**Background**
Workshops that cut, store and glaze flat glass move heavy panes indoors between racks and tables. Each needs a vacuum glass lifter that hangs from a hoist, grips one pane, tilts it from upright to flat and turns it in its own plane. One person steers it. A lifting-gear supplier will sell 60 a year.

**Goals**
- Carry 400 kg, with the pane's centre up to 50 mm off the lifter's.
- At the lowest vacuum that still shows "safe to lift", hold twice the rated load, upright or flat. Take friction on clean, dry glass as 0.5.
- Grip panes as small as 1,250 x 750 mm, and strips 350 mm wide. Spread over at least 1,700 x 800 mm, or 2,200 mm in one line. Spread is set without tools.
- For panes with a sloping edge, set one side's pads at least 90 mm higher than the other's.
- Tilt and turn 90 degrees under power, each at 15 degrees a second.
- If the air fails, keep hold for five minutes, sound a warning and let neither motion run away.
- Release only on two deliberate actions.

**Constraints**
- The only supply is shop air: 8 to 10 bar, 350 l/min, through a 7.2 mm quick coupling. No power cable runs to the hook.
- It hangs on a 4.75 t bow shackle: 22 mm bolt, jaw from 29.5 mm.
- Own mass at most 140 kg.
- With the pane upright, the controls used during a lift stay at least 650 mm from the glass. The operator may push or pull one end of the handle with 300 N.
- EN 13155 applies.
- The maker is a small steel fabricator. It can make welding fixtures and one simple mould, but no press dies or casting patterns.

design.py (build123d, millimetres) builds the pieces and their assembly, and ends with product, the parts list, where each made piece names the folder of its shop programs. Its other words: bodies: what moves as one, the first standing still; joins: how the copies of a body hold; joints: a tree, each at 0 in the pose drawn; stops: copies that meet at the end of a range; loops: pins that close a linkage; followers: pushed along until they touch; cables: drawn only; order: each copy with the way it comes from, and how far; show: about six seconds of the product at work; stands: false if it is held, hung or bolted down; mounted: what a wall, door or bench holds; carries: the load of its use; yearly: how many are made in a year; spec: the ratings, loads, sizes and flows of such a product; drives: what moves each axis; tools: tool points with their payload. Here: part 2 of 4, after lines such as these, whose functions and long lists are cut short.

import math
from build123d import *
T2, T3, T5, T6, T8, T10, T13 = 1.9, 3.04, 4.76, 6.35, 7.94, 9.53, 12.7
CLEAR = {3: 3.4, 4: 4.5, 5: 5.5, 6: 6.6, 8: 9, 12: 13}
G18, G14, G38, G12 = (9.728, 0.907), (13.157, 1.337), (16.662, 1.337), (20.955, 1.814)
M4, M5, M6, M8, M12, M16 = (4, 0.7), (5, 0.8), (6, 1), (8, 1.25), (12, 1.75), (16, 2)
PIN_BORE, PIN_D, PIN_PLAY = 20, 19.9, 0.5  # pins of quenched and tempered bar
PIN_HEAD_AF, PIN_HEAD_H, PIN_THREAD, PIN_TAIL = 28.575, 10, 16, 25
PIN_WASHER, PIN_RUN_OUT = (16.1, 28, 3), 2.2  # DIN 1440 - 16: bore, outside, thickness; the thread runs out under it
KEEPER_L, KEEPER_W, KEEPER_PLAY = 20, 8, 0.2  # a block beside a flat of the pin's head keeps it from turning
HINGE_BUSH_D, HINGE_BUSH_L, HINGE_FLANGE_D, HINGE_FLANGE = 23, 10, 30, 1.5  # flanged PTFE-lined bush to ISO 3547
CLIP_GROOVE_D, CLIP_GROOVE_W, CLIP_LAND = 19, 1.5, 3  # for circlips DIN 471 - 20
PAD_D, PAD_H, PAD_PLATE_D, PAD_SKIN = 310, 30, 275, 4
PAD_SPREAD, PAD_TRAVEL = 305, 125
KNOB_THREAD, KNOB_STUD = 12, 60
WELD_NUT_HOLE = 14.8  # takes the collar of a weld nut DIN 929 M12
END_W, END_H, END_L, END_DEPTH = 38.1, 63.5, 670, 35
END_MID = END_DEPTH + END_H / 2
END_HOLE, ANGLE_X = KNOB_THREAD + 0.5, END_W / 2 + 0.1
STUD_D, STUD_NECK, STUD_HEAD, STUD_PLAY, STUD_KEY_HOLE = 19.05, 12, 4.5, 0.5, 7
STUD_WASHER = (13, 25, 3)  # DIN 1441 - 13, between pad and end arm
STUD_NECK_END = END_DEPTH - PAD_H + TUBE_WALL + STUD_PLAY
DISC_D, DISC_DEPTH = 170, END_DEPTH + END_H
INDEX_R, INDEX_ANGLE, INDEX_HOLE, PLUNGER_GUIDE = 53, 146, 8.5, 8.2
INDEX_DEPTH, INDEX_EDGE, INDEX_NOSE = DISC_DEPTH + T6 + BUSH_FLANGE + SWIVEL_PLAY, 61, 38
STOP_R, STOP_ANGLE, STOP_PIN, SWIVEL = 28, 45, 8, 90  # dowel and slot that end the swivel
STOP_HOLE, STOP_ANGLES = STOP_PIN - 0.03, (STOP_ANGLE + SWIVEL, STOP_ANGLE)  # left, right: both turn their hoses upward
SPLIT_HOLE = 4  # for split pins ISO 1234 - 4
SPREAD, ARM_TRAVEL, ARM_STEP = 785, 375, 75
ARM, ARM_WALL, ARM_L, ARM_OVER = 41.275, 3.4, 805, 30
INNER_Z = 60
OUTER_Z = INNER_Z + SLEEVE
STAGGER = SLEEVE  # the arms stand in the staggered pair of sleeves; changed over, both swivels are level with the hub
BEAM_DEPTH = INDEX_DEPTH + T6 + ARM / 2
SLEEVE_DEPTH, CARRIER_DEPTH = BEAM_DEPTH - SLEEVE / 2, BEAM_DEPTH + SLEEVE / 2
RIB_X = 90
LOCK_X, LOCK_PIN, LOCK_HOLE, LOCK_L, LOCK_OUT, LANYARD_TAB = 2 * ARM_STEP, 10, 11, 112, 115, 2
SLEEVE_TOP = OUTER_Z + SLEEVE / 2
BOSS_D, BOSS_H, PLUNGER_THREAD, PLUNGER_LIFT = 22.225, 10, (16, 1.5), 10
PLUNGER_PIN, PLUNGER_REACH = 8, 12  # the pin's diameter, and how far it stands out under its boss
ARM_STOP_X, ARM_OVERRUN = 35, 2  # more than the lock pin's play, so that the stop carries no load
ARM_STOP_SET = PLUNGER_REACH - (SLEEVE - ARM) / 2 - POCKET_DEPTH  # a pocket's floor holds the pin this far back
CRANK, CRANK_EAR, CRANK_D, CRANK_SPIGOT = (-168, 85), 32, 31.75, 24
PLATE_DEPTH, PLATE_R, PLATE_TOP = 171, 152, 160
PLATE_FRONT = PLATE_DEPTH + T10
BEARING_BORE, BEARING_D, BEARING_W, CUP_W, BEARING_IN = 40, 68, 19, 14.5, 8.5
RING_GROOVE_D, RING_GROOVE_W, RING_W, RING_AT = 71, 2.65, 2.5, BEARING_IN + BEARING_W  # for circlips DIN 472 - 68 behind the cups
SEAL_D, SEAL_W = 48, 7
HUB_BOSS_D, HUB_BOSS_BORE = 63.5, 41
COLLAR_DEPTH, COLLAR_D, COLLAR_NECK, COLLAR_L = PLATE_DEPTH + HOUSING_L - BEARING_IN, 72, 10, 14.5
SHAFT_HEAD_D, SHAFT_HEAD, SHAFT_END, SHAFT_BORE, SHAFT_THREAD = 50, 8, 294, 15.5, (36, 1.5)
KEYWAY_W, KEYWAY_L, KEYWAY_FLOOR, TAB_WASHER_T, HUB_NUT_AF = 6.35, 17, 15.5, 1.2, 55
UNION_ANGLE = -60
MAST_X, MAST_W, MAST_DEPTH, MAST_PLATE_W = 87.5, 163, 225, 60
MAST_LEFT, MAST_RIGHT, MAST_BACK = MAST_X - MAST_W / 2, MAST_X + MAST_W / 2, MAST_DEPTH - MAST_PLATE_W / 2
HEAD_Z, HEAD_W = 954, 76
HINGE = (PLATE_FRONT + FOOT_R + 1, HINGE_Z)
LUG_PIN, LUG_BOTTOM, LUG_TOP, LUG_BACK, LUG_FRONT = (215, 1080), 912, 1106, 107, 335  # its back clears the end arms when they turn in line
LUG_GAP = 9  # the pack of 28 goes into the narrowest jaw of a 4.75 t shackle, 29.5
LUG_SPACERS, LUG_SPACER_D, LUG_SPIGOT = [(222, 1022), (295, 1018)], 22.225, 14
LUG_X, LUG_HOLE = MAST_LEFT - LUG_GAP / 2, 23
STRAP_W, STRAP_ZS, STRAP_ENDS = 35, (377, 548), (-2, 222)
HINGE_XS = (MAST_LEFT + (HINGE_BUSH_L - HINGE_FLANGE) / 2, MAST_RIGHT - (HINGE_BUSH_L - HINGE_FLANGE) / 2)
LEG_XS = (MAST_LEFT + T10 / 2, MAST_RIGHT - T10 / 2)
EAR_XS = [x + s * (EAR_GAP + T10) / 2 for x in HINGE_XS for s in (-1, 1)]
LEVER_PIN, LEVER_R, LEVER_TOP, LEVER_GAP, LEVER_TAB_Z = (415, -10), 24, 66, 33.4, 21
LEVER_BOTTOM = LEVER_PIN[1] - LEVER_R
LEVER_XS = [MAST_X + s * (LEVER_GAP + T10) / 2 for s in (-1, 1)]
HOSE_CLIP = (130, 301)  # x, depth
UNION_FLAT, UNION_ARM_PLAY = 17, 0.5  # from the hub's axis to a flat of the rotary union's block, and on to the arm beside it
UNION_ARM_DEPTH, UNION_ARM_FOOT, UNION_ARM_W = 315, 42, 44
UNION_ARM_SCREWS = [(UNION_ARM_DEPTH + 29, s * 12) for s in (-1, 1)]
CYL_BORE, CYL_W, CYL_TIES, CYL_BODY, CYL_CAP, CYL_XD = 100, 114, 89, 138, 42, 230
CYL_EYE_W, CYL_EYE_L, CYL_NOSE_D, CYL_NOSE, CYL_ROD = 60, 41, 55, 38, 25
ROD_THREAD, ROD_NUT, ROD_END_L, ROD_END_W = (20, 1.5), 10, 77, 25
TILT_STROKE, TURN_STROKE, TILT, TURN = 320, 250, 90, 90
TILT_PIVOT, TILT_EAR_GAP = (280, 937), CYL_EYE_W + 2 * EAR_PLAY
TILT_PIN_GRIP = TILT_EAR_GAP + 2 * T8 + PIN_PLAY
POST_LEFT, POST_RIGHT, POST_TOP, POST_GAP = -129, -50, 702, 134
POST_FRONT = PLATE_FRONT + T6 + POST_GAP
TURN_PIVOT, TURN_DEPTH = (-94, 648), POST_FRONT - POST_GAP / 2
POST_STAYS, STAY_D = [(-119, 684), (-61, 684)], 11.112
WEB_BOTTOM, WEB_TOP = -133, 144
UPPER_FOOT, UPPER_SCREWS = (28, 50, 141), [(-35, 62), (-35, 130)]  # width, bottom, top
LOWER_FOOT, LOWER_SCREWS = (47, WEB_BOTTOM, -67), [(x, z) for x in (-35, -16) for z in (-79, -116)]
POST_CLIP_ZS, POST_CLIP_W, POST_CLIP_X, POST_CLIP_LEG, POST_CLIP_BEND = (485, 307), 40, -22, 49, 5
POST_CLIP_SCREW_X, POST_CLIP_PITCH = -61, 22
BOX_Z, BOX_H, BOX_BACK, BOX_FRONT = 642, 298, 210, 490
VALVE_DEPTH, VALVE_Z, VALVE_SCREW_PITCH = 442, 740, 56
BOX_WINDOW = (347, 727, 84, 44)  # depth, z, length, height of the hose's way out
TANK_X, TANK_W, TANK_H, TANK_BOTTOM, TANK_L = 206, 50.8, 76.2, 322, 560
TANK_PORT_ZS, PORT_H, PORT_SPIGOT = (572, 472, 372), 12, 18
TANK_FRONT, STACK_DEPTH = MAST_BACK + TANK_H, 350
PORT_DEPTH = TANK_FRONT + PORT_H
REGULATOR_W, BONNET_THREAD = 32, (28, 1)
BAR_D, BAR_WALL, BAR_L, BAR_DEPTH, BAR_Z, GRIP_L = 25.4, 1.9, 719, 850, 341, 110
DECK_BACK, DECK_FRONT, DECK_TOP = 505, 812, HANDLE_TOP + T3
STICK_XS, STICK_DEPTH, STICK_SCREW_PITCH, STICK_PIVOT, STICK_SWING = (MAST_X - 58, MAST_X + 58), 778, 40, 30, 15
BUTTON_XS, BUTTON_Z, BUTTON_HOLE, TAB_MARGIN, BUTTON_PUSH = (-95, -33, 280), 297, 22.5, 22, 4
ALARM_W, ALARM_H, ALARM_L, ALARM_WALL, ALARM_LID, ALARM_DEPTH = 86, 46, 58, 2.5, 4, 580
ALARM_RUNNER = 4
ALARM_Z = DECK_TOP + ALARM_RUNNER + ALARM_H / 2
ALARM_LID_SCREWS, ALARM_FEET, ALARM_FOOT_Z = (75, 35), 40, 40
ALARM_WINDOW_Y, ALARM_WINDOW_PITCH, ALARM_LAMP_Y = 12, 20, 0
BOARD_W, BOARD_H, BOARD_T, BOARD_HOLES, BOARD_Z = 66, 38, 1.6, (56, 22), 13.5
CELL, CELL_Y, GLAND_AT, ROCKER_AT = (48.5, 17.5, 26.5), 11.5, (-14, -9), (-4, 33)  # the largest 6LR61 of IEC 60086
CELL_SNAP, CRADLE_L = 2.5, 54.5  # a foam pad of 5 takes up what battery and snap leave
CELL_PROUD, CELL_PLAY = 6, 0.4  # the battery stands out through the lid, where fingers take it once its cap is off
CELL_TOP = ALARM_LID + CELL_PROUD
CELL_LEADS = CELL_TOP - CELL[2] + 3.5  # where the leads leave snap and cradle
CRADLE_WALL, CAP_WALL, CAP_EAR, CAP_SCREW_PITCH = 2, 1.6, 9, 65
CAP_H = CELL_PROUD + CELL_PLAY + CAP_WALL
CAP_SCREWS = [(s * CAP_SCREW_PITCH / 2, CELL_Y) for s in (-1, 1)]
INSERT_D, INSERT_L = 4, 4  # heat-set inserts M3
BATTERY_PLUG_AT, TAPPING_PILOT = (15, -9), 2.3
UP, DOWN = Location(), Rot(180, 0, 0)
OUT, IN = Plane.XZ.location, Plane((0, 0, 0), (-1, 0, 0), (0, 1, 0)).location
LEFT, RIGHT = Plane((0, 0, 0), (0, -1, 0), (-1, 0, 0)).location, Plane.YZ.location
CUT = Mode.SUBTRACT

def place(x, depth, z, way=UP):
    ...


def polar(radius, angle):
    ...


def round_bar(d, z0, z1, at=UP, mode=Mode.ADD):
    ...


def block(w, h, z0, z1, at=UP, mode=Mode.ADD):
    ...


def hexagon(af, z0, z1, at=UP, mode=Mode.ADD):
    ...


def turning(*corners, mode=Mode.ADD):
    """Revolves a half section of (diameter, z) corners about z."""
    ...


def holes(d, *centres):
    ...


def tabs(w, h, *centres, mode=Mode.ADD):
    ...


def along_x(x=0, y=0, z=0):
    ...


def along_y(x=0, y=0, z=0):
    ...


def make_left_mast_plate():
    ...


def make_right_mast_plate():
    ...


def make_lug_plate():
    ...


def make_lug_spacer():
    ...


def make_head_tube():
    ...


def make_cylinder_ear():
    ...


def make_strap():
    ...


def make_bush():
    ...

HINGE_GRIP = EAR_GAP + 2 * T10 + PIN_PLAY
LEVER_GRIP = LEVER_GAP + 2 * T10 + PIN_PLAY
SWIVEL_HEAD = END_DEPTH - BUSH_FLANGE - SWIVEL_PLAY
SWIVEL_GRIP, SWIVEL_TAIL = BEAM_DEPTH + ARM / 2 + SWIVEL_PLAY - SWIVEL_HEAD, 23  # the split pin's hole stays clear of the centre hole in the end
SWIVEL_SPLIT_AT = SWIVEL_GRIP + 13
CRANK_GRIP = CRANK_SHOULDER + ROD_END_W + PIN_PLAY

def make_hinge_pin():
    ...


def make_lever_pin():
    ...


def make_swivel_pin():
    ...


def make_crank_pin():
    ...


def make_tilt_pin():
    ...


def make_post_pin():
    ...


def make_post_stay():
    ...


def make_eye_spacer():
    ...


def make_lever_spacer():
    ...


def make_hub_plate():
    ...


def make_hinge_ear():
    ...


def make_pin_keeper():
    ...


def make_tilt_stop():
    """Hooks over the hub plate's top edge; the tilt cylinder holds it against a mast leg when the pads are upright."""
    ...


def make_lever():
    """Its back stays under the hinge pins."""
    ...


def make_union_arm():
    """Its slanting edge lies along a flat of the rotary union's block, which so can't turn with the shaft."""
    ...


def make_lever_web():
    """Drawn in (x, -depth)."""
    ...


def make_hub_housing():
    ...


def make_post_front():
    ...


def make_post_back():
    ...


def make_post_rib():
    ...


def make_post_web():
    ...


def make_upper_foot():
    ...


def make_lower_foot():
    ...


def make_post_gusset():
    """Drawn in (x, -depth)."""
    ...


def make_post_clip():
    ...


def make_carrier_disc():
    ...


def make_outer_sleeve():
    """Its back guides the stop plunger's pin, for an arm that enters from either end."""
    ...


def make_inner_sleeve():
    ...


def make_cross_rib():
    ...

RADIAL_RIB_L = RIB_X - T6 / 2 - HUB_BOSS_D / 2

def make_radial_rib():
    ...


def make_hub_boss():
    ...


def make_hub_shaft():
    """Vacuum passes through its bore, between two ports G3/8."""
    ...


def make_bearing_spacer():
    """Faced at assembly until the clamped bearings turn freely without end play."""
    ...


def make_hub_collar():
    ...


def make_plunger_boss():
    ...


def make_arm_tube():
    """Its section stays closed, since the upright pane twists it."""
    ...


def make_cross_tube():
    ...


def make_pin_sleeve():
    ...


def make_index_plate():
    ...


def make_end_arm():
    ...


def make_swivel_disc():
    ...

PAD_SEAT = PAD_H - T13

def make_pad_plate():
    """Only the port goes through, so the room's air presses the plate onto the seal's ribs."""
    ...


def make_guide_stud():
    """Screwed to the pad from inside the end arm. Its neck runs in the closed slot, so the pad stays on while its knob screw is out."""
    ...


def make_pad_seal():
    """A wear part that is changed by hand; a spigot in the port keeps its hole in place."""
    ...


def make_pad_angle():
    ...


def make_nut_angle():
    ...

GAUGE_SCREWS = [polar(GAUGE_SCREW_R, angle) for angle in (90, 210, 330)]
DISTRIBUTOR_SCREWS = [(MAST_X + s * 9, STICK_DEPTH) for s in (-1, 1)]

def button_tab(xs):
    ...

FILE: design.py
def make_right_tab():
    return button_tab(BUTTON_XS[2:])


# Alarm: the case's face lies on z = 0


def grid(size):
    return [(sx * size[0] / 2, sy * size[1] / 2) for sx in (-1, 1) for sy in (-1, 1)]


def make_alarm_case():
    floor = -ALARM_H / 2
    with BuildPart() as case:
        with BuildSketch():
            RectangleRounded(ALARM_W, ALARM_H, 6)
        extrude(amount=ALARM_L)
        fillet(case.edges().group_by(Axis.Z)[0], 1.5)
        with BuildSketch(Plane.XY.offset(ALARM_WALL)):
            RectangleRounded(ALARM_W - 2 * ALARM_WALL, ALARM_H - 2 * ALARM_WALL, 6 - ALARM_WALL)
        extrude(amount=ALARM_L, mode=CUT)
        for centre in grid(ALARM_LID_SCREWS):
            round_bar(7.4, ALARM_WALL, ALARM_L, Pos(*centre))
            round_bar(TAPPING_PILOT, ALARM_L - 11, ALARM_L, Pos(*centre), CUT)
        for centre in grid(BOARD_HOLES):
            round_bar(6.4, ALARM_WALL, BOARD_Z, Pos(*centre))
            round_bar(TAPPING_PILOT, BOARD_Z - 9.5, BOARD_Z, Pos(*centre), CUT)
        for side in (-1, 1):
            foot = along_y(side * ALARM_FEET / 2, floor, ALARM_FOOT_Z)
            round_bar(7, 0, 3.6, foot)
            block(8, ALARM_L - 12, -ALARM_RUNNER, 0, along_y(side * ALARM_FEET / 2, floor, ALARM_L / 2))
            round_bar(TAPPING_PILOT, -ALARM_RUNNER, 3.6, foot, CUT)
        block(12.9, 19.2, 0, ALARM_W, along_x(0, *ROCKER_AT), CUT)
        with BuildSketch():
            with Locations((0, ALARM_WINDOW_Y)), GridLocations(ALARM_WINDOW_PITCH, 0, 3, 1):
                RectangleRounded(10, 6, 1)
            with Locations((0, -ALARM_WINDOW_Y)):
                SlotOverall(46, 3)  # the buzzer sounds through it
            with Locations((0, ALARM_LAMP_Y)):
                Circle(5)
        extrude(amount=ALARM_WALL, mode=CUT)
    return case.part


def make_alarm_lid():
    """With a cradle that opens to the back, so the battery is changed with the box left shut."""
    length, height, floor = CRADLE_L, CELL[1], CELL_TOP - CELL[2] - CELL_PLAY
    with BuildPart() as lid:
        with BuildSketch():
            RectangleRounded(ALARM_W, ALARM_H, 6)
            holes(3.4, *grid(ALARM_LID_SCREWS))
            holes(12.5, GLAND_AT)
            holes(INSERT_D, *CAP_SCREWS)
        extrude(amount=ALARM_LID)
        block(length + 2 * CRADLE_WALL, height + CRADLE_WALL, floor - CRADLE_WALL, 0, Pos(0, CELL_Y - CRADLE_WALL / 2))
        block(length, height + 2 * CELL_PLAY, floor, ALARM_LID, Pos(0, CELL_Y), CUT)
        block(8, height, CELL_LEADS - 3, CELL_LEADS + 5, Pos(length / 2, CELL_Y + 3), CUT)
    return lid.part


def make_battery_cap():
    length, height = CRADLE_L + 2 * CELL_PLAY, CELL[1] + 2 * CELL_PLAY
    with BuildPart() as cap:
        with BuildSketch():
            with Locations((0, CELL_Y)):
                RectangleRounded(length + 2 * CAP_WALL, height + 2 * CAP_WALL, CAP_WALL)
                SlotCenterToCenter(CAP_SCREW_PITCH, CAP_EAR)
            holes(CLEAR[3], *CAP_SCREWS)
        extrude(amount=CAP_H)
        block(length, height, 0, CAP_H - CAP_WALL, Pos(0, CELL_Y), CUT)
    return cap.part


def make_alarm_window():
    with BuildPart() as window:
        with BuildSketch():
            RectangleRounded(2 * ALARM_WINDOW_PITCH + 9, 9, 1)
        extrude(amount=1.5)
    return window.part


def make_alarm_lens():
    with BuildPart() as lens:
        round_bar(9.8, -1, ALARM_WALL)
        round_bar(13, ALARM_WALL, ALARM_WALL + 1.2)
    return lens.part


def make_alarm_board():
    with BuildPart() as board:
        with BuildSketch():
            RectangleRounded(BOARD_W, BOARD_H, 2)
            holes(3.2, *grid(BOARD_HOLES))
        extrude(amount=BOARD_T)
    return board.part


# Standard parts

HEX = {6: (10, 4), 8: (13, 5.3)}
BUTTON_HEAD = {3: (5.7, 1.65), 4: (7.6, 2.2), 5: (9.5, 2.75), 6: (10.5, 3.3), 8: (14, 4.4)}
CAP_HEAD = {4: 7, 6: 10, 8: 13}


def hex_screw(d, length):
    with BuildPart() as screw:
        round_bar(d, -length, 0)
        hexagon(HEX[d][0], 0, HEX[d][1])
    return screw.part


def button_screw(d, length):
    head, high = BUTTON_HEAD[d]
    with BuildPart() as screw:
        turning((0, -length), (d, -length), (d, 0), (head, 0), (head, 0.15 * high), (0.85 * head, 0.55 * high), (0.45 * head, high), (0, high))
        hexagon(0.6 * d, 0.3 * high, high, mode=CUT)
    return screw.part


def cap_screw(d, length):
    with BuildPart() as screw:
        round_bar(d, -length, 0)
        round_bar(CAP_HEAD[d], 0, d)
        hexagon(0.75 * d, d / 2, d, mode=CUT)
    return screw.part


def tapping_screw(length):
    with BuildPart() as screw:
        turning((0, -length), (0.6, -length), (2.9, 2.3 - length), (2.9, 0), (5.5, 0), (5.5, 1.4), (3.6, 2.4), (0, 2.4))
    return screw.part


def nut(d, af, height, collar=0):
    with BuildPart() as part:
        hexagon(af, 0, height)
        if collar:
            round_bar(0.9 * af, height, height + collar)
        round_bar(d, 0, height + collar, mode=CUT)
    return part.part


def make_weld_nut():
    with BuildPart() as part:
        hexagon(19, 0, 10)
        round_bar(WELD_NUT_HOLE - 0.1, -1.4, 0)
        round_bar(KNOB_THREAD, -1.4, 10, mode=CUT)
    return part.part


def make_tab_washer():
    """Its key lies in the shaft's keyway; its tab is drawn bent up against a flat of the nut."""
    flat = HUB_NUT_AF / 2 + 0.05
    with BuildPart() as washer:
        with BuildSketch():
            Circle(flat + 2)
            holes(SHAFT_THREAD[0] + 0.3, (0, 0))
            with Locations((0, KEYWAY_FLOOR + 0.2)):
                Rectangle(KEYWAY_W - 0.3, 5, align=(Align.CENTER, Align.MIN))
        extrude(amount=TAB_WASHER_T)
        block(12, TAB_WASHER_T, 0, 7, Pos(0, -flat - TAB_WASHER_T / 2))
    return washer.part


def make_hinge_bush():
    d = HINGE_BUSH_D + 0.05
    with BuildPart() as bush:
        turning((PIN_BORE + 1, HINGE_FLANGE), (HINGE_FLANGE_D, HINGE_FLANGE), (HINGE_FLANGE_D, 0), (d, 0), (d, 0.6 - HINGE_BUSH_L),
                (d - 0.6, -HINGE_BUSH_L), (PIN_BORE, -HINGE_BUSH_L), (PIN_BORE, HINGE_FLANGE - 0.5))
    return bush.part


def make_castle_nut():
    with BuildPart() as part:
        hexagon(24, 0, 7)
        round_bar(22, 7, 13)
        round_bar(M16[0], 0, 13, mode=CUT)
        for angle in (0, 60, 120):
            block(4.5, 24, 7, 13, Rot(0, 0, angle), CUT)
    return part.part


def make_split_pin():
    """With its legs opened."""
    with BuildPart() as pin:
        round_bar(3.7, -13, 13)
        round_bar(7.4, -1.85, 1.85, along_y(z=15.2))
        block(12, 3.7, -13.2, -11.4)
    return pin.part


def ring(bore, d, thickness):
    with BuildPart() as part:
        round_bar(d, 0, thickness)
        round_bar(bore, 0, thickness, mode=CUT)
    return part.part


def plain_pin(d, length):
    with BuildPart() as pin:
        turning((0, 0), (0.8 * d, 0), (d, 0.1 * d), (d, length - 0.1 * d), (0.8 * d, length), (0, length))
    return pin.part


def make_clinch_nut():
    with BuildPart() as part:
        turning((5, -0.9), (6.4, -0.9), (6.4, 0), (8.7, 0), (8.7, 2), (5, 2))
    return part.part


def make_insert():
    with BuildPart() as part:
        round_bar(INSERT_D, -INSERT_L, 0)
        round_bar(3, -INSERT_L, 0, mode=CUT)
    return part.part


def make_circlip():
    with BuildPart() as clip:
        with BuildSketch():
            Circle(12)
            tabs(11, 4, (0, 11.5))
            holes(CLIP_GROOVE_D, (0, 0))
            tabs(2, 8, (0, 12), mode=CUT)
        extrude(amount=1.2)
    return clip.part


def make_bore_circlip():
    with BuildPart() as clip:
        with BuildSketch():
            Circle(RING_GROOVE_D / 2)
            holes(61, (0, 1))
            tabs(14, 12, (0, RING_GROOVE_D / 2), mode=CUT)
        extrude(amount=RING_W)
    return clip.part


def make_bearing_cone():
    with BuildPart() as cone:
        turning((BEARING_BORE, 0), (51, 0), (51, 2), (62, BEARING_W - CUP_W), (56, 17), (48, 17), (48, BEARING_W), (BEARING_BORE, BEARING_W))
    return cone.part


def make_bearing_cup():
    with BuildPart() as cup:
        turning((62.04, BEARING_W - CUP_W), (BEARING_D, BEARING_W - CUP_W), (BEARING_D, BEARING_W), (56.04, BEARING_W), (56.04, 17))
    return cup.part


def make_lip_seal():
    with BuildPart() as seal:
        turning((51, 0), (BEARING_D, 0), (BEARING_D, SEAL_W), (65, SEAL_W), (65, 2), (54, 2), (52, 6), (SEAL_D, 5))
    return seal.part


# Bought units

SHACKLE_JAW, SHACKLE_EYE, SHACKLE_NUT, SHACKLE_THREAD = 31.8, 19, 17, (22.2, 2.82)
SHACKLE_W = SHACKLE_JAW + 2 * SHACKLE_EYE
SHACKLE_SPLIT_AT, SHACKLE_BOLT = SHACKLE_W + SHACKLE_NUT + 4, SHACKLE_W + SHACKLE_NUT + 10


def make_shackle_bow():
    """The pin lies along x."""
    eye, bow, centre = (SHACKLE_JAW + SHACKLE_EYE) / 2, 35, 57
    with BuildPart() as shackle:
        with BuildLine() as path:
            crown = ThreePointArc(*[(x, 0, centre + z) for x, z in (polar(bow, angle) for angle in (-30, 90, 210))])
            for end, side in ((0, 1), (1, -1)):
                Spline(crown @ end, (side * eye, 0, 15), tangents=[(crown % end) * -side, (0, 0, -1)])
        with BuildSketch(Plane((eye, 0, 15), z_dir=(0, 0, 1))):
            Circle(9.2)
        sweep(path=path.wire())
        for side in (-1, 1):
            round_bar(46, -SHACKLE_EYE / 2, SHACKLE_EYE / 2, along_x(side * eye))
        round_bar(SHACKLE_THREAD[0] + 0.2, -SHACKLE_W, SHACKLE_W, along_x(), CUT)
    return shackle.part


def make_shackle_pin():
    with BuildPart() as pin:
        hexagon(32, 0, 13)
        round_bar(SHACKLE_THREAD[0], -SHACKLE_BOLT, 0)
        round_bar(SPLIT_HOLE, -20, 20, along_y(z=-SHACKLE_SPLIT_AT), CUT)
    return pin.part


CYL_PORT_IN, FLOW_CONTROL_H = CYL_CAP / 2, 13
CHECK_AT, FLOW_REACH, PILOT_REACH = 22, 42, 16  # the piloted valve beside each banjo, its inlet and its two small ports


def cylinder_ports(stroke):
    """Both ports look along -y."""
    return [Pos(0, -CYL_W / 2, z) * Rot(90, 0, 0) for z in (-CYL_EYE_L - CYL_PORT_IN, CYL_PORT_IN - CYL_EYE_L - CYL_BODY - stroke)]


def cylinder_barrel(stroke):
    """Hangs down from its eye, whose pin lies along x."""
    end = -CYL_EYE_L - CYL_BODY - stroke
    with BuildPart() as barrel:
        round_bar(40, -CYL_EYE_W / 2, CYL_EYE_W / 2, along_x())
        block(CYL_EYE_W, 40, -CYL_EYE_L, 0)
        for top, thickness, waisted in ((10 - CYL_EYE_L, 10, False), (-CYL_EYE_L, CYL_CAP, True), (end + CYL_CAP, CYL_CAP, True)):
            with BuildSketch(Plane.XY.offset(top)):
                RectangleRounded(CYL_W, CYL_W, 12)
                if waisted:
                    with PolarLocations(CYL_W / 2, 4), Locations((0, -25), (0, 25)):
                        Circle(5, mode=CUT)
            extrude(amount=-thickness)
        round_bar(CYL_BORE + 6, end, -CYL_EYE_L)
        for centre in grid((CYL_TIES, CYL_TIES)):
            round_bar(13, end, -CYL_EYE_L, Pos(*centre))
            hexagon(14, -CYL_EYE_L + 10, -CYL_EYE_L + 13, Pos(*centre))
        round_bar(CYL_NOSE_D, end - CYL_NOSE, end)
        round_bar(CYL_BORE, -130 - stroke, -90, mode=CUT)
        round_bar(CYL_ROD + 0.06, end - CYL_NOSE, -90, mode=CUT)
        round_bar(PIN_BORE, -CYL_EYE_W, CYL_EYE_W, along_x(), CUT)
        for port in cylinder_ports(stroke):
            round_bar(G12[0], -14, 0, port, CUT)
    return barrel.part


def cylinder_rod(stroke):
    """Piston and rod, standing on the rod's shoulder."""
    length = CYL_XD - 130 + stroke
    with BuildPart() as rod:
        round_bar(ROD_THREAD[0], -40, 0)
        round_bar(CYL_ROD, 0, length)
        round_bar(CYL_BORE - 0.06, length, length + 40)
    return rod.part


def make_rod_end():
    with BuildPart() as end:
        round_bar(50, -9, 9, along_x())
        round_bar(29, -ROD_END_W / 2, ROD_END_W / 2, along_x())
        turning((0, 20), (18, 20), (27.5, 32), (27.5, ROD_END_L - 12), (0, ROD_END_L - 12))
        hexagon(30, ROD_END_L - 12, ROD_END_L)
        round_bar(PIN_BORE, -ROD_END_W, ROD_END_W, along_x(), CUT)
        round_bar(ROD_THREAD[0], ROD_END_L - 34, ROD_END_L, mode=CUT)
    return end.part


def fitting(thread, depth, af, height, tube, outlets=(), reach=0):
    """A tube fitting on its seat: straight, or with outlets turned about z, for one size of tube or one size each."""
    tubes = tube if isinstance(tube, tuple) else [tube] * len(outlets)
    with BuildPart() as part:
        round_bar(thread[0], -depth, 0)
        hexagon(af, 0, 6)
        round_bar(af - 1, 6, height + (af / 2 if outlets else 0))
        ways = [Rot(0, 0, angle) * along_x(z=height) for angle in outlets]
        for way, size in zip(ways, tubes):
            round_bar(min(size + 5, af - 2), 0, reach, way)
        round_bar(0.55 * thread[0], -depth, height + 0.3 * thread[0] * bool(outlets), mode=CUT)
        for way, size in zip(ways, tubes):
            round_bar(min(thread[0] / 2, size + 1), 0, reach, way, CUT)
    return part.part


def make_flow_control():
    """A banjo throttle with a piloted non-return valve: no air leaves the cylinder until its other line is fed.
    One small port is the pilot; the other taps this line for the pilot at the far end."""
    with BuildPart() as control:
        add(fitting(G12, 10, 24, FLOW_CONTROL_H, 6, [0], FLOW_REACH))
        round_bar(19, 3, 24, Pos(CHECK_AT, 0))
        hexagon(14, 24, 27, Pos(CHECK_AT, 0))
        round_bar(9, -PILOT_REACH, PILOT_REACH, along_y(CHECK_AT, 0, FLOW_CONTROL_H))
        round_bar(7, 25, 30)
    return control.part


FILTER_TEE_H, GAUGE_BRANCH = 16, -150
SWITCH_PORT = Rot(0, 0, -90) * along_x(24, 0, FILTER_TEE_H)


def make_filter_tee():
    """Behind the filter: the hose to the pads, the gauge's tube and a port for the vacuum switch."""
    with BuildPart() as tee:
        add(fitting(G14, 10, 17, FILTER_TEE_H, (12, 6), [0, GAUGE_BRANCH], 22))
        round_bar(18, -24, 0, SWITCH_PORT)
        round_bar(G14[0], -11, 0, SWITCH_PORT, CUT)
        round_bar(5, -24, 0, SWITCH_PORT, CUT)
    return tee.part


AIR_TEE_L, AIR_PORT = 38, Pos(0, 0, 6) * SWITCH_PORT  # high enough for the switch to clear the regulator's gauge


def make_air_tee():
    """Between regulator and ball valve, with a port for the pressure switch."""
    with BuildPart() as tee:
        round_bar(G14[0], -9, 0)
        hexagon(20, 0, AIR_TEE_L)
        round_bar(18, -24, 0, AIR_PORT)
        round_bar(G14[0], AIR_TEE_L - 11, AIR_TEE_L, mode=CUT)
        round_bar(G14[0], -11, 0, AIR_PORT, CUT)
        round_bar(7, -9, AIR_TEE_L, mode=CUT)
        round_bar(7, -24, 0, AIR_PORT, CUT)
    return tee.part


def make_lock_pin():
    d = LOCK_PIN - 0.06
    with BuildPart() as pin:
        turning((0, -LOCK_L), (d - 3, -LOCK_L), (d, 2 - LOCK_L), (d, 0), (18, 0), (18, 3), (14, 5), (14, 12), (26, 16), (26, 19), (9, 20), (9, 23), (0, 23))
    return pin.part


def make_lanyard_tab():
    with BuildPart() as tab:
        with BuildSketch():
            SlotOverall(36, 12)
            holes(CLEAR[5], (0, 0))
            holes(3, (-13, 0), (13, 0))
        extrude(amount=LANYARD_TAB)
    return tab.part


def make_pad_cock():
    """An elbow with a cock that shuts its pad off; drawn open."""
    with BuildPart() as cock:
        add(fitting(G14, 9, 17, 16, 12, [90], 58))
        hexagon(17, 20, 44, along_y(z=16))
        block(7, 22, 24, 29, Pos(0, 32))
        round_bar(G14[0] / 2, 20, 44, along_y(z=16), CUT)
    return cock.part


SWIVEL_NECK = 20


def make_plunger_body():
    with BuildPart() as body:
        round_bar(PLUNGER_THREAD[0], 1 - BOSS_H, 0)
        hexagon(19, 0, 6)
        round_bar(16, 6, 6 + SWIVEL_NECK)
        round_bar(PLUNGER_PIN + 0.04, -BOSS_H, 6 + SWIVEL_NECK, mode=CUT)
    return body.part


def make_plunger_pin():
    with BuildPart() as pin:
        d, tip, seat = PLUNGER_PIN, -BOSS_H - PLUNGER_REACH, 6 + SWIVEL_NECK
        turning((0, tip), (d - 1.6, tip), (d, tip + 0.8), (d, seat), (18, seat), (18, seat + 7), (29, seat + 11), (29, seat + 15), (22, seat + 18), (0, seat + 18))
    return pin.part


def make_star_knob():
    with BuildPart() as knob:
        round_bar(KNOB_THREAD, -KNOB_STUD, 0)
        round_bar(20, 0, 14)
        with BuildSketch(Plane.XY.offset(14)) as star:
            Circle(23)
            with PolarLocations(25, 6):
                Circle(7.5, mode=CUT)
            fillet(star.vertices(), 3)
        extrude(amount=15)
    return knob.part


UNION_MID = 23
UNION_ELBOW = Pos(53, 0) * Rot(0, 0, -UNION_ANGLE) * along_x(z=UNION_MID)


def make_union_stem():
    with BuildPart() as stem:
        round_bar(G38[0], -11, 0)
        hexagon(24, 0, 7.8)
        round_bar(16, 7.8, 34)
        round_bar(22, 11, 15)
        round_bar(9, -11, UNION_MID + 5, mode=CUT)
        round_bar(9, -8, 8, along_x(z=UNION_MID), CUT)
    return stem.part


def make_union_block():
    with BuildPart() as body:
        with BuildSketch(Plane.XY.offset(8)):
            with Locations((10, 0)):
                RectangleRounded(58, 2 * UNION_FLAT, 3)
        extrude(amount=30)
        round_bar(18, 38, 62, along_x(z=UNION_MID))
        round_bar(15, 0, 22, UNION_ELBOW)
        round_bar(16.04, 8, 34.2, mode=CUT)
        round_bar(22.1, 10.95, 15.05, mode=CUT)
        round_bar(28, UNION_MID - 5, UNION_MID + 5, mode=CUT)
        round_bar(9, 0, 57, along_x(z=UNION_MID), CUT)
        round_bar(8.6, 0, 22, UNION_ELBOW, CUT)
    return body.part


def make_hose_clip():
    """A P-clip under its screw, for a hose along x."""
    with BuildPart() as clip:
        block(13, 20, 0, 1.2, Pos(0, 3))
        round_bar(17, -6.5, 6.5, along_x(0, 16, 8.5))
        round_bar(12.4, -6.5, 6.5, along_x(0, 16, 8.5), CUT)
        round_bar(5.3, 0, 2, mode=CUT)
    return clip.part


def make_edge_grommet():
    length, height = BOX_WINDOW[2:]
    with BuildPart() as grommet:
        for lip, z, thickness in ((4, -1.5, 1.5), (0, 0, T2), (4, T2, 1.5)):
            with BuildSketch(Plane.XY.offset(z)):
                SlotOverall(length + lip, height + lip)
                SlotOverall(length - 3, height - 3, mode=CUT)
            extrude(amount=thickness)
    return grommet.part


SPINDLE = 2  # a gauge's needle is pressed onto it


def make_gauge_case():
    with BuildPart() as case:
        turning((0, -28), (63, -28), (63, 0), (87, 0), (87, 1.5), (67, 1.5), (65, 9), (59, 9), (59, 3), (0, 3))
        round_bar(SPINDLE, 3, 5)
        round_bar(14, -42, -28)
        round_bar(11, 0, 20, along_x(z=-36))
        for centre in GAUGE_SCREWS:
            round_bar(CLEAR[4], 0, 10, Pos(*centre), CUT)
            round_bar(8.4, 1.5, 10, Pos(*centre), CUT)
    return case.part


def dial(d):
    with BuildPart() as face:
        round_bar(d, 0, 1)
        round_bar(SPINDLE + 1, 0, 1, mode=CUT)
        with BuildSketch(Plane.XY.offset(1)), PolarLocations(0.41 * d, 11, -45, 270, endpoint=True):
            Rectangle(0.1 * d, 0.018 * d)
        extrude(amount=-0.3, mode=CUT)
    return face.part


def needle(d):
    with BuildPart() as hand:
        with BuildSketch():
            Polygon((-0.16 * d, -0.03 * d), (0.4 * d, -0.4), (0.4 * d, 0.4), (-0.16 * d, 0.03 * d), align=None)
            Circle(0.06 * d)
            holes(SPINDLE, (0, 0))
        extrude(amount=1)
    return hand.part


def ported(size, ports):
    """A valve block on z = 0, with its tapped ports."""
    with BuildPart() as body:
        with BuildSketch():
            RectangleRounded(*size[:2], 2)
        extrude(amount=size[2])
        for seat, thread, depth in ports:
            round_bar(thread[0], -depth, 0, seat, CUT)
    return body.part


def face(x, y, z, way):
    return Pos(x, y, z) * way


GRIP_VALVE_PORTS = [(face(15, 0, 40, RIGHT), G14, 11), (face(0, 0, 0, DOWN), G14, 11), *[(face(x, 20, z, IN), M5, 6) for x, z in ((-5, 68), (5, 12))],
                    *[(face(-15, 0, 40 + s * VALVE_SCREW_PITCH / 2, LEFT), M4, 8) for s in (-1, 1)], (face(15, 0, 69, RIGHT), G14, 11)]
EJECTOR_PORTS = [(face(0, 12.5, 22, IN), G14, 10), (face(0, 0, 44, UP), G14, 10)]
REGULATOR_PORTS = [(face(0, 0, 0, DOWN), G14, 10), (face(0, 0, 40, UP), G14, 10), (face(-16, 0, 20, LEFT), G18, 8)]
BONNET = along_x(REGULATOR_W / 2, 0, 20)
STICK_PORTS = [*[(face(x, 28, 13, IN), G18, 8) for x in (-9, 9)], (face(18, 0, 13, RIGHT), G18, 8), (face(-18, 0, 13, LEFT), G18, 8),
               *[(face(0, s * STICK_SCREW_PITCH / 2, 0, DOWN), M4, 7) for s in (-1, 1)]]
DISTRIBUTOR_PORTS = [(face(x - MAST_X, 0, 0, DOWN), M4, 7) for x, _ in DISTRIBUTOR_SCREWS]
BUTTON_PORTS = [(face(0, 0, 0, DOWN), (22, 1), 13), *[(face(x, 0, 40, UP), M5, 6) for x in (-8, 8)]]
CHECK_VALVE_L = STACK_DEPTH - 12.5 - PORT_DEPTH


def inline_part(af, length, d=0):
    """A hexagon body with a male G1/4 at each end; the far one swivels until its union nut is tightened, which aims the next unit."""
    with BuildPart() as body:
        round_bar(G14[0], -9, length + 9)
        hexagon(af, 0, length)
        if d:
            round_bar(d, 10, length - 18)
        hexagon(af + 3, length - 14, length - 6)
        round_bar(7, -9, length + 9, mode=CUT)
    return body.part


def make_ejector():
    with BuildPart() as ejector:
        add(ported((25, 25, 44), EJECTOR_PORTS))
        round_bar(19, -35, 0)
        round_bar(G14[0], -35, -25, mode=CUT)
        hexagon(12, 0, 4, face(0, -12.5, 22, OUT))
    return ejector.part


def make_drain_plug():
    with BuildPart() as plug:
        round_bar(G18[0], -7.5, 0)
        hexagon(14, 0, 4.5)
    return plug.part


def make_weld_stud():
    with BuildPart() as stud:
        turning((0, 0), (M8[0], 0), (M8[0], 17.2), (M8[0] - 1.6, 18), (0, 18))
    return stud.part


def make_silencer():
    with BuildPart() as silencer:
        turning((0, -9), (G14[0], -9), (G14[0], 0), (20, 0), (20, 32), (16, 36), (0, 36))
    return silencer.part


def make_regulator():
    with BuildPart() as regulator:
        add(ported((REGULATOR_W, REGULATOR_W, 40), REGULATOR_PORTS))
        round_bar(BONNET_THREAD[0], 0, 12, BONNET)
        round_bar(22, 12, 22, BONNET)
        round_bar(26.5, 22, 48, BONNET)
        round_bar(12, 16, 26, face(0, 0, 20, OUT))
        round_bar(42, 26, 46, face(0, 0, 20, OUT))
        round_bar(37, 42, 46, face(0, 0, 20, OUT), CUT)
        round_bar(SPINDLE, 42, 44, face(0, 0, 20, OUT))
    return regulator.part


def make_ball_valve():
    with BuildPart() as valve:
        round_bar(G14[0], -9, 0)
        hexagon(20, 0, 48, Rot(0, 0, 30))
        round_bar(10, 9, 18, along_x(z=26))
        block(5, 10, 18, 52, Pos(19, 0))
        round_bar(G14[0], 38, 48, mode=CUT)
        round_bar(7, -9, 48, mode=CUT)
    return valve.part


def make_air_plug():
    """Quick-coupling plug, nominal size 7.2."""
    with BuildPart() as plug:
        hexagon(17, 0, 10)
        turning((0, -9), (G14[0], -9), (G14[0], 0), (12, 0), (12, 24), (9.5, 25), (9.5, 28), (12, 29), (12, 31), (10, 32), (10, 40), (0, 40))
        round_bar(7.2, -9, 40, mode=CUT)
    return plug.part


def make_vacuum_switch():
    with BuildPart() as switch:
        hexagon(24, 0, 10)
        turning((0, -9), (G14[0], -9), (G14[0], 0), (20, 0), (20, 10), (28, 10), (28, 30), (12, 40), (0, 40))
    return switch.part


FILTER_L = 100


def make_vacuum_filter():
    with BuildPart() as body:
        hexagon(22, 0, 12)
        turning((0, -9), (G14[0], -9), (G14[0], 0), (20, 0), (20, 12), (36, 12), (36, FILTER_L - 12), (22, FILTER_L - 12), (22, FILTER_L), (G14[0], FILTER_L),
                (G14[0], FILTER_L - 11), (0, FILTER_L - 11))
    return body.part


def make_stick_valve():
    """The lever's slot ends its swing."""
    with BuildPart() as valve:
        add(ported((36, 56, 26), STICK_PORTS))
        turning((0, 26), (30, 26), (30, 34), (22, 38), (16, 46), (0, 46))
        round_bar(12.06, -6.05, 6.05, along_x(z=STICK_PIVOT), CUT)
        with BuildSketch(Plane.YZ.offset(-3.1)):
            with Locations((0, STICK_PIVOT)):
                for angle in (-STICK_SWING, 0, STICK_SWING):
                    Rectangle(6, 30, rotation=angle, align=(Align.CENTER, Align.MIN))
        extrude(amount=6.2, mode=CUT)
    return valve.part


def make_stick():
    with BuildPart() as stick:
        round_bar(12, -6, 6, along_x())
        turning((0, 0), (6, 0), (6, 18), (12, 19), (9, 46), (0, 46))
        with Locations((0, 0, 50)):
            Sphere(7.5)
    return stick.part


def make_distributor():
    """Push-in block: supply behind, one outlet to each side, two small ones in front."""
    with BuildPart() as body:
        add(ported((34, 22, 22), DISTRIBUTOR_PORTS))
        round_bar(12, -19, 19, along_x(z=13))
        round_bar(14, 0, 18, along_y(z=13))
        for x in (-7, 7):
            round_bar(9, -16, 0, along_y(x, 0, 13))
    return body.part


def make_button_bezel():
    with BuildPart() as bezel:
        turning((0, -15), (22, -15), (22, 0), (33, 0), (33, 7), (31, 9), (28.2, 9), (28.2, 2), (10.06, 2), (10.06, -12), (0, -12))
    return bezel.part

def make_button():
    with BuildPart() as button:
        turning((0, -7), (10, -7), (10, 2 + BUTTON_PUSH), (28, 2 + BUTTON_PUSH), (28, 12), (25, 13.5), (0, 14))
    return button.part


def make_grip():
    with BuildPart() as grip:
        turning((BAR_D, 0), (33, 0), (33, 5), (30, 7), (33, 55), (32, GRIP_L - 14), (35, GRIP_L - 11), (35, GRIP_L - 3), (30, GRIP_L), (0, GRIP_L),
                (0, GRIP_L - 4), (BAR_D, GRIP_L - 4))
    return grip.part


def make_battery():
    """With its snap, toward +x."""
    with BuildPart() as battery:
        block(CELL[0], CELL[1], -CELL[2], 0, Pos(-CELL_SNAP - CELL[0] / 2, 0))
        block(CELL_SNAP, 13, 1 - CELL[2], -1, Pos(-CELL_SNAP / 2, 0))
    return battery.part


def make_battery_pad():
    """As squeezed."""
    squeezed = CRADLE_L - CELL[0] - CELL_SNAP
    with BuildPart() as pad:
        block(squeezed, 15, -CELL[2], 20 - CELL[2], Pos(squeezed / 2, 0))
    return pad.part


def make_gland():
    with BuildPart() as gland:
        round_bar(12, -8, 5.5)
        hexagon(15, 0, 3.5)
        turning((0, 5.5), (16.7, 5.5), (16.7, 16), (12, 22), (0, 22))
        round_bar(5, -8, 22, mode=CUT)
    return gland.part


def make_rocker():
    with BuildPart() as rocker:
        block(7.8, 4.8, -17.1, -11)
        block(19, 12.7, -11, 0)
        block(21, 15, 0, 2)
        with BuildSketch(Plane.XZ):
            Polygon((-8.3, 2), (8.3, 2), (8.3, 5.1), (-8.3, 3.1), align=None)
        extrude(amount=5, both=True)
    return rocker.part


# Frames. FACE has x along the beam, y up and z as the depth.

FACE = place(0, 0, 0, OUT)
HALVES = [FACE * Rot(0, 0, angle) for angle in (0, 180)]  # left, right
SWIVELS = [half * Pos(-SPREAD, -STAGGER) for half in HALVES]
PADS = [swivel * Pos(0, side * PAD_SPREAD) for swivel in SWIVELS for side in (1, -1)]  # upper left, lower left, lower right, upper right
ANGLES = [pad * Rot(0, 0, angle) * Pos(ANGLE_X, 0, PAD_H) for pad in PADS for angle in (0, 180)]
KNOBS = [pad * along_x(ANGLE_X + T5, 0, END_MID) for pad in PADS]
ARM_TUBES = [swivel * Pos(-ARM_OVER, y, BEAM_DEPTH) for swivel in SWIVELS for y in (OUTER_Z, -INNER_Z)]
ARM_LOCKS = [place(side * LOCK_X, BEAM_DEPTH, SLEEVE_TOP) for side in (-1, 1)]
ARM_BOSSES = [half * Pos(side * ARM_STOP_X, -OUTER_Z, SLEEVE_DEPTH) * DOWN for half in HALVES for side in (-1, 1)]
ARM_STOPS = [boss * Pos(0, 0, BOSS_H) for boss in ARM_BOSSES[0::2]]  # the other two bosses take them when the arms are changed over
LANYARD = place(0, BEAM_DEPTH, SLEEVE_TOP)
SWIVEL_BOSSES = [swivel * Pos(*polar(INDEX_R, INDEX_ANGLE), INDEX_DEPTH + T6) for swivel in SWIVELS]
SWIVEL_LOCKS = [boss * Pos(0, 0, BOSS_H) for boss in SWIVEL_BOSSES]
HINGES = [place(x + HINGE_GRIP / 2, *HINGE, LEFT) for x in HINGE_XS]  # both pins draw out to the right, away from the post
LEVER_AXIS = place(MAST_X - LEVER_GRIP / 2, *LEVER_PIN, RIGHT) * Rot(0, 0, -90)
KEEPERS = [pin * Pos(0, (PIN_HEAD_AF + KEEPER_W) / 2 + KEEPER_PLAY, PIN_PLAY / 2 - T6) for pin in [*HINGES, LEVER_AXIS]]
CRANK_AXIS = FACE * Pos(*CRANK, CARRIER_DEPTH)
BEARINGS = [FACE * Pos(0, 0, PLATE_DEPTH + BEARING_IN), FACE * Pos(0, 0, COLLAR_DEPTH) * DOWN]
UNION = FACE * Pos(0, 0, SHAFT_END) * Rot(0, 0, UNION_ANGLE)
UNION_ARM = place(LEVER_XS[0] - T10 / 2, UNION_ARM_DEPTH, 0, LEFT)
HUB_TEE = FACE * Pos(0, 0, SLEEVE_DEPTH - SHAFT_HEAD) * Rot(0, 0, -50) * DOWN
CLIP_SEAT = place(*HOSE_CLIP, LEVER_BOTTOM - T6, DOWN)

TILT_LENGTH, TURN_LENGTH = math.dist(TILT_PIVOT, LEVER_PIN), math.dist(TURN_PIVOT, CRANK)
TILT_LEAN = math.degrees(math.asin((LEVER_PIN[0] - TILT_PIVOT[0]) / TILT_LENGTH))
TURN_LEAN = math.degrees(math.asin((TURN_PIVOT[0] - CRANK[0]) / TURN_LENGTH))
TILT_CYLINDER = place(MAST_X, *TILT_PIVOT, Rot(-TILT_LEAN, 0, 0))
TURN_CYLINDER = place(TURN_PIVOT[0], TURN_DEPTH, TURN_PIVOT[1], Rot(0, TURN_LEAN, 0) * Rot(0, 0, -90))
ROD_ENDS = [TILT_CYLINDER * Pos(0, 0, -TILT_LENGTH), TURN_CYLINDER * Pos(0, 0, -TURN_LENGTH)]
FLOW_CONTROLS = [cylinder * port * Rot(0, 0, angle) for cylinder, stroke, angles in ((TILT_CYLINDER, TILT_STROKE, (-90, -90)), (TURN_CYLINDER, TURN_STROKE, (90, 90)))
                 for port, angle in zip(cylinder_ports(stroke), angles)]

BOX_SIDES = [(MAST_LEFT - T2, LEFT), (MAST_RIGHT + T2, RIGHT)]
GAUGE = place(MAST_X, BOX_FRONT, BOX_Z, OUT)
GRIP_VALVE = place(MAST_LEFT + 15, VALVE_DEPTH, VALVE_Z - 40)
FILTER = GRIP_VALVE * GRIP_VALVE_PORTS[0][0]
FILTER_TEE = FILTER * Pos(0, 0, FILTER_L)
PAD_SWITCH = FILTER_TEE * SWITCH_PORT
TANK_PORTS = [place(TANK_X, PORT_DEPTH, z, OUT) for z in TANK_PORT_ZS]
EJECTOR = place(TANK_X, STACK_DEPTH, TANK_PORT_ZS[0] - 22)
REGULATOR = EJECTOR * Pos(0, 0, 66)
AIR_TEE = REGULATOR * Pos(0, 0, 40)
AIR_SWITCH = AIR_TEE * AIR_PORT
BRACKET = place(TANK_X + REGULATOR_W / 2 + T6, TANK_FRONT, TANK_PORT_ZS[0] + 64, OUT) * Rot(0, 0, 180)
SUPPLY_ELBOW = REGULATOR * REGULATOR_PORTS[2][0] * Rot(0, 0, -90)
STICKS = [place(x, STICK_DEPTH, DECK_TOP) for x in STICK_XS]  # rotation, tilt
DISTRIBUTOR = place(MAST_X, STICK_DEPTH, DECK_TOP)
STICK_FITTINGS = [stick * STICK_PORTS[k][0] for stick, inner in zip(STICKS, (2, 3)) for k in (0, 1, inner)]
BUTTONS = [place(x, BAR_DEPTH + T3 / 2, BUTTON_Z, OUT) for x in BUTTON_XS]  # grip, release, release
BUTTON_VALVES = [place(x, BAR_DEPTH - T3 / 2, BUTTON_Z, IN) for x in BUTTON_XS]
PILOT_FITTINGS = [GRIP_VALVE * port[0] for port in GRIP_VALVE_PORTS[2:4]] + [valve * port[0] for valve in BUTTON_VALVES for port in BUTTON_PORTS[1:]]
ALARM = place(MAST_X, ALARM_DEPTH, ALARM_Z, IN)
ALARM_BACK = ALARM * Pos(0, 0, ALARM_L)
GLAND = ALARM_BACK * Pos(*GLAND_AT, ALARM_LID)
ROCKER = ALARM * along_x(ALARM_W / 2, *ROCKER_AT) * Rot(0, 0, 90)
POST_FACES = [(POST_FRONT + T6, OUT), (PLATE_FRONT, IN)]


def copies(piece, places):
    return [where * piece for where in places]


def side_plate(x, thickness):
    """The place of a plate drawn in (depth, z), by the x of its middle."""
    return place(x + thickness / 2, 0, 0, LEFT)


if __name__ == "__main__":
    assembly = Compound(children=[
        side_plate(LEG_XS[0], T10) * make_left_mast_plate(),  # Left mast plate-1
        side_plate(LEG_XS[1], T10) * make_right_mast_plate(),  # Right mast plate-1
        side_plate(MAST_LEFT - LUG_GAP - T10 / 2, T10) * make_lug_plate(),  # Lug plate-1
        *copies(make_lug_spacer(), [place(LUG_X, *centre, LEFT) for centre in LUG_SPACERS]),  # Lug spacer
        place(0, MAST_DEPTH, HEAD_Z) * make_head_tube(),  # Head tube-1
        *copies(make_cylinder_ear(), [side_plate(MAST_X + s * (TILT_EAR_GAP + T8) / 2, T8) for s in (-1, 1)]),  # Cylinder ear
        *copies(make_strap(), [place(0, MAST_BACK - T6, z, OUT) for z in STRAP_ZS]),  # Strap
        *copies(make_hinge_bush(), [place(x, *HINGE, way) for x, way in ((MAST_LEFT, LEFT), (MAST_RIGHT, RIGHT))]),  # Hinge bush
        place(LUG_X, *LUG_PIN) * make_shackle_bow(),  # Shackle bow-1
        place(LUG_X - SHACKLE_W / 2, *LUG_PIN, LEFT) * make_shackle_pin(),  # Shackle pin-1
        place(LUG_X + SHACKLE_W / 2, *LUG_PIN, RIGHT) * nut(SHACKLE_THREAD[0], 32, SHACKLE_NUT),  # Shackle nut-1
        place(LUG_X - SHACKLE_W / 2 + SHACKLE_SPLIT_AT, *LUG_PIN, Rot(0, 0, 90)) * make_split_pin(),  # Split pin-1

        FACE * Pos(0, 0, PLATE_DEPTH) * make_hub_plate(),  # Hub plate-1
        FACE * Pos(0, 0, PLATE_DEPTH) * make_hub_housing(),  # Hub housing-1
        *copies(make_hinge_ear(), [side_plate(x, T10) for x in EAR_XS]),  # Hinge ear
        *copies(make_lever(), [side_plate(x, T10) for x in LEVER_XS]),  # Lever
        place(0, 0, LEVER_BOTTOM - T6) * make_lever_web(),  # Lever web-1
        *copies(make_tilt_stop(), [side_plate(x, T10) for x in LEG_XS]),  # Tilt stop
        *copies(make_pin_keeper(), KEEPERS),  # Pin keeper
        *copies(make_hinge_pin(), HINGES),  # Hinge pin
        LEVER_AXIS * make_lever_pin(),  # Lever pin-1
        *copies(make_lever_spacer(), [place(MAST_X + s * LEVER_GAP / 2, *LEVER_PIN, way) for s, way in ((-1, RIGHT), (1, LEFT))]),  # Lever spacer
        *copies(ring(*PIN_WASHER), pin_ends := [*[h * Pos(0, 0, HINGE_GRIP) for h in HINGES], LEVER_AXIS * Pos(0, 0, LEVER_GRIP), CRANK_AXIS * Pos(0, 0, CRANK_GRIP)]),  # Pin washer
        *copies(nut(16, 24, 14.8, 4.8), [end * Pos(0, 0, PIN_WASHER[2]) for end in pin_ends]),  # Pin nut
        *copies(make_bore_circlip(), [bearing * Pos(0, 0, BEARING_W) for bearing in BEARINGS]),  # Bore circlip
        *copies(make_bearing_cup(), BEARINGS),  # Bearing cup
        *copies(make_bearing_cone(), BEARINGS),  # Bearing cone
        BEARINGS[0] * Pos(0, 0, BEARING_W) * make_bearing_spacer(),  # Bearing spacer-1
        *copies(make_lip_seal(), [bearing * Pos(0, 0, -BEARING_IN) for bearing in BEARINGS]),  # Lip seal
        CLIP_SEAT * make_hose_clip(),  # Hose clip-1
        CLIP_SEAT * Pos(0, 0, 1.2) * button_screw(5, 8),  # Hose clip screw-1

        TILT_CYLINDER * cylinder_barrel(TILT_STROKE),  # Tilt cylinder-1
        ROD_ENDS[0] * Pos(0, 0, ROD_END_L + ROD_NUT) * cylinder_rod(TILT_STROKE),  # Tilt rod-1
        TURN_CYLINDER * cylinder_barrel(TURN_STROKE),  # Rotation cylinder-1
        ROD_ENDS[1] * Pos(0, 0, ROD_END_L + ROD_NUT) * cylinder_rod(TURN_STROKE),  # Rotation rod-1
        *copies(make_rod_end(), ROD_ENDS),  # Rod end
        *copies(nut(ROD_THREAD[0], 30, ROD_NUT), [end * Pos(0, 0, ROD_END_L) for end in ROD_ENDS]),  # Rod nut
        *copies(make_flow_control(), FLOW_CONTROLS),  # Flow control
        place(MAST_X, *TILT_PIVOT, RIGHT) * make_tilt_pin(),  # Tilt pin-1
        *copies(make_circlip(), [place(MAST_X + s * TILT_PIN_GRIP / 2, *TILT_PIVOT, way) for s, way in ((-1, LEFT), (1, RIGHT))]),  # Circlip

        FACE * Pos(0, 0, POST_FRONT) * make_post_front(),  # Post front-1
        FACE * Pos(0, 0, PLATE_FRONT) * make_post_back(),  # Post back-1
        side_plate(TURN_PIVOT[0], T6) * make_post_rib(),  # Post rib-1
        side_plate(POST_RIGHT - T10 / 2, T10) * make_post_web(),  # Post web-1
        FACE * Pos(0, 0, PLATE_FRONT) * make_upper_foot(),  # Upper foot-1
        FACE * Pos(0, 0, PLATE_FRONT) * make_lower_foot(),  # Lower foot-1
        place(0, 0, WEB_BOTTOM - T6) * make_post_gusset(),  # Post gusset-1
        *copies(cap_screw(8, 16), [FACE * Pos(*centre, PLATE_FRONT + T6) for centre in UPPER_SCREWS + LOWER_SCREWS]),  # Post screw
        *copies(make_post_clip(), [place(POST_CLIP_X, TURN_DEPTH, z, LEFT) for z in POST_CLIP_ZS]),  # Post clip
        *copies(button_screw(4, 12), [place(POST_CLIP_SCREW_X, depth, z + s * POST_CLIP_PITCH / 2, way) for depth, way in POST_FACES for z in POST_CLIP_ZS for s in (-1, 1)]),  # Clip screw
        *copies(make_post_stay(), [FACE * Pos(*centre, TURN_DEPTH) for centre in POST_STAYS]),  # Post stay
        *copies(hex_screw(6, 16), [place(x, depth, z, way) for depth, way in POST_FACES for x, z in POST_STAYS]),  # Stay screw
        FACE * Pos(*TURN_PIVOT, TURN_DEPTH) * make_post_pin(),  # Post pin-1
        *copies(make_eye_spacer(), [place(TURN_PIVOT[0], depth, TURN_PIVOT[1], way) * Pos(0, 0, -T6) * DOWN for depth, way in POST_FACES]),  # Eye spacer
        *copies(ring(8.4, 24, 2), post_pin_ends := [place(TURN_PIVOT[0], depth, TURN_PIVOT[1], way) for depth, way in POST_FACES]),  # Post pin washer
        *copies(hex_screw(8, 16), [end * Pos(0, 0, 2) for end in post_pin_ends]),  # Post pin screw

        FACE * Pos(0, 0, CARRIER_DEPTH) * make_carrier_disc(),  # Carrier disc-1
        *copies(make_inner_sleeve(), [half * Pos(0, INNER_Z, BEAM_DEPTH) for half in HALVES]),  # Inner sleeve
        *copies(make_outer_sleeve(), [half * Pos(0, OUTER_Z, BEAM_DEPTH) for half in HALVES]),  # Outer sleeve
        *copies(make_cross_rib(), [half * along_x(RIB_X - T6 / 2, 0, BEAM_DEPTH) for half in HALVES]),  # Cross rib
        *copies(make_radial_rib(), [half * along_y((HUB_BOSS_D + RADIAL_RIB_L) / 2, -T6 / 2, BEAM_DEPTH) for half in HALVES]),  # Radial rib
        *copies(make_plunger_boss(), SWIVEL_BOSSES + ARM_BOSSES),  # Plunger boss
        FACE * Pos(0, 0, SLEEVE_DEPTH) * make_hub_boss(),  # Hub boss-1
        CRANK_AXIS * make_crank_pin(),  # Crank pin-1
        FACE * Pos(0, 0, SLEEVE_DEPTH) * make_hub_shaft(),  # Hub shaft-1
        FACE * Pos(0, 0, COLLAR_DEPTH) * make_hub_collar(),  # Hub collar-1
        FACE * Pos(0, 0, COLLAR_DEPTH + COLLAR_L) * make_tab_washer(),  # Tab washer-1
        FACE * Pos(0, 0, COLLAR_DEPTH + COLLAR_L + TAB_WASHER_T) * nut(SHAFT_THREAD[0], HUB_NUT_AF, 14),  # Hub nut-1
        UNION * make_union_stem(),  # Union stem-1
        UNION * make_union_block(),  # Union block-1
        UNION_ARM * make_union_arm(),  # Union arm-1
        *copies(button_screw(5, 10), [UNION_ARM * Pos(depth - UNION_ARM_DEPTH, z, T5) for depth, z in UNION_ARM_SCREWS]),  # Union arm screw
        HUB_TEE * fitting(G38, 11, 22, 18, 8, [0, 180], 24),  # Hub tee-1
        *copies(make_lock_pin(), ARM_LOCKS),  # Arm lock pin
        LANYARD * make_lanyard_tab(),  # Lanyard tab-1
        LANYARD * Pos(0, 0, LANYARD_TAB) * button_screw(5, 6),  # Lanyard screw-1
        *copies(make_plunger_body(), ARM_STOPS),  # Arm stop plunger
        *copies(make_plunger_pin(), [stop * Pos(0, 0, ARM_STOP_SET) for stop in ARM_STOPS]),  # Arm stop pin

        *copies(make_arm_tube(), ARM_TUBES),  # Arm tube
        *copies(make_cross_tube(), [swivel * Pos(0, 0, BEAM_DEPTH) * Rot(0, 0, 90) for swivel in SWIVELS]),  # Cross tube
        *copies(make_pin_sleeve(), [swivel * Pos(0, 0, BEAM_DEPTH) for swivel in SWIVELS]),  # Pin sleeve
        *copies(make_index_plate(), [swivel * Pos(0, 0, INDEX_DEPTH) for swivel in SWIVELS]),  # Index plate
        *copies(make_plunger_body(), SWIVEL_LOCKS),  # Swivel plunger
        *copies(make_plunger_pin(), SWIVEL_LOCKS),  # Swivel plunger pin
        *copies(make_swivel_pin(), [swivel * Pos(0, 0, SWIVEL_HEAD) for swivel in SWIVELS]),  # Swivel pin
        *copies(ring(*PIN_WASHER), swivel_ends := [swivel * Pos(0, 0, SWIVEL_HEAD + SWIVEL_GRIP) for swivel in SWIVELS]),  # Pin washer
        *copies(make_castle_nut(), [end * Pos(0, 0, PIN_WASHER[2]) for end in swivel_ends]),  # Swivel nut
        *copies(make_split_pin(), [swivel * along_y(z=SWIVEL_HEAD + SWIVEL_SPLIT_AT) for swivel in SWIVELS]),  # Split pin
        *copies(make_end_arm(), [swivel * Pos(0, 0, END_MID) * Rot(0, 0, 90) for swivel in SWIVELS]),  # End arm
        *copies(make_swivel_disc(), [swivel * Pos(0, 0, DISC_DEPTH) for swivel in SWIVELS]),  # Swivel disc
        *copies(make_bush(), [swivel * end for swivel in SWIVELS for end in (Pos(0, 0, DISC_DEPTH + T6), Pos(0, 0, END_DEPTH) * DOWN)]),  # Bush
        *copies(plain_pin(STOP_PIN, 12), [swivel * Pos(*polar(STOP_R, angle), DISC_DEPTH + 0.5) for swivel, angle in zip(SWIVELS, STOP_ANGLES)]),  # Stop dowel

        *copies(make_pad_plate(), [pad * Pos(0, 0, PAD_SEAT) for pad in PADS]),  # Pad plate
        *copies(make_pad_seal(), PADS),  # Pad seal
        *copies(make_guide_stud(), [pad * Pos(0, 0, PAD_H) for pad in PADS]),  # Guide stud
        *copies(ring(*STUD_WASHER), [pad * Pos(0, 0, PAD_H) for pad in PADS]),  # Guide washer
        *copies(cap_screw(6, 20), [pad * Pos(0, 0, PAD_H + STUD_NECK_END + STUD_HEAD) for pad in PADS]),  # Guide screw
        *copies(make_pad_angle(), ANGLES[0::2]),  # Pad angle
        *copies(make_nut_angle(), ANGLES[1::2]),  # Nut angle
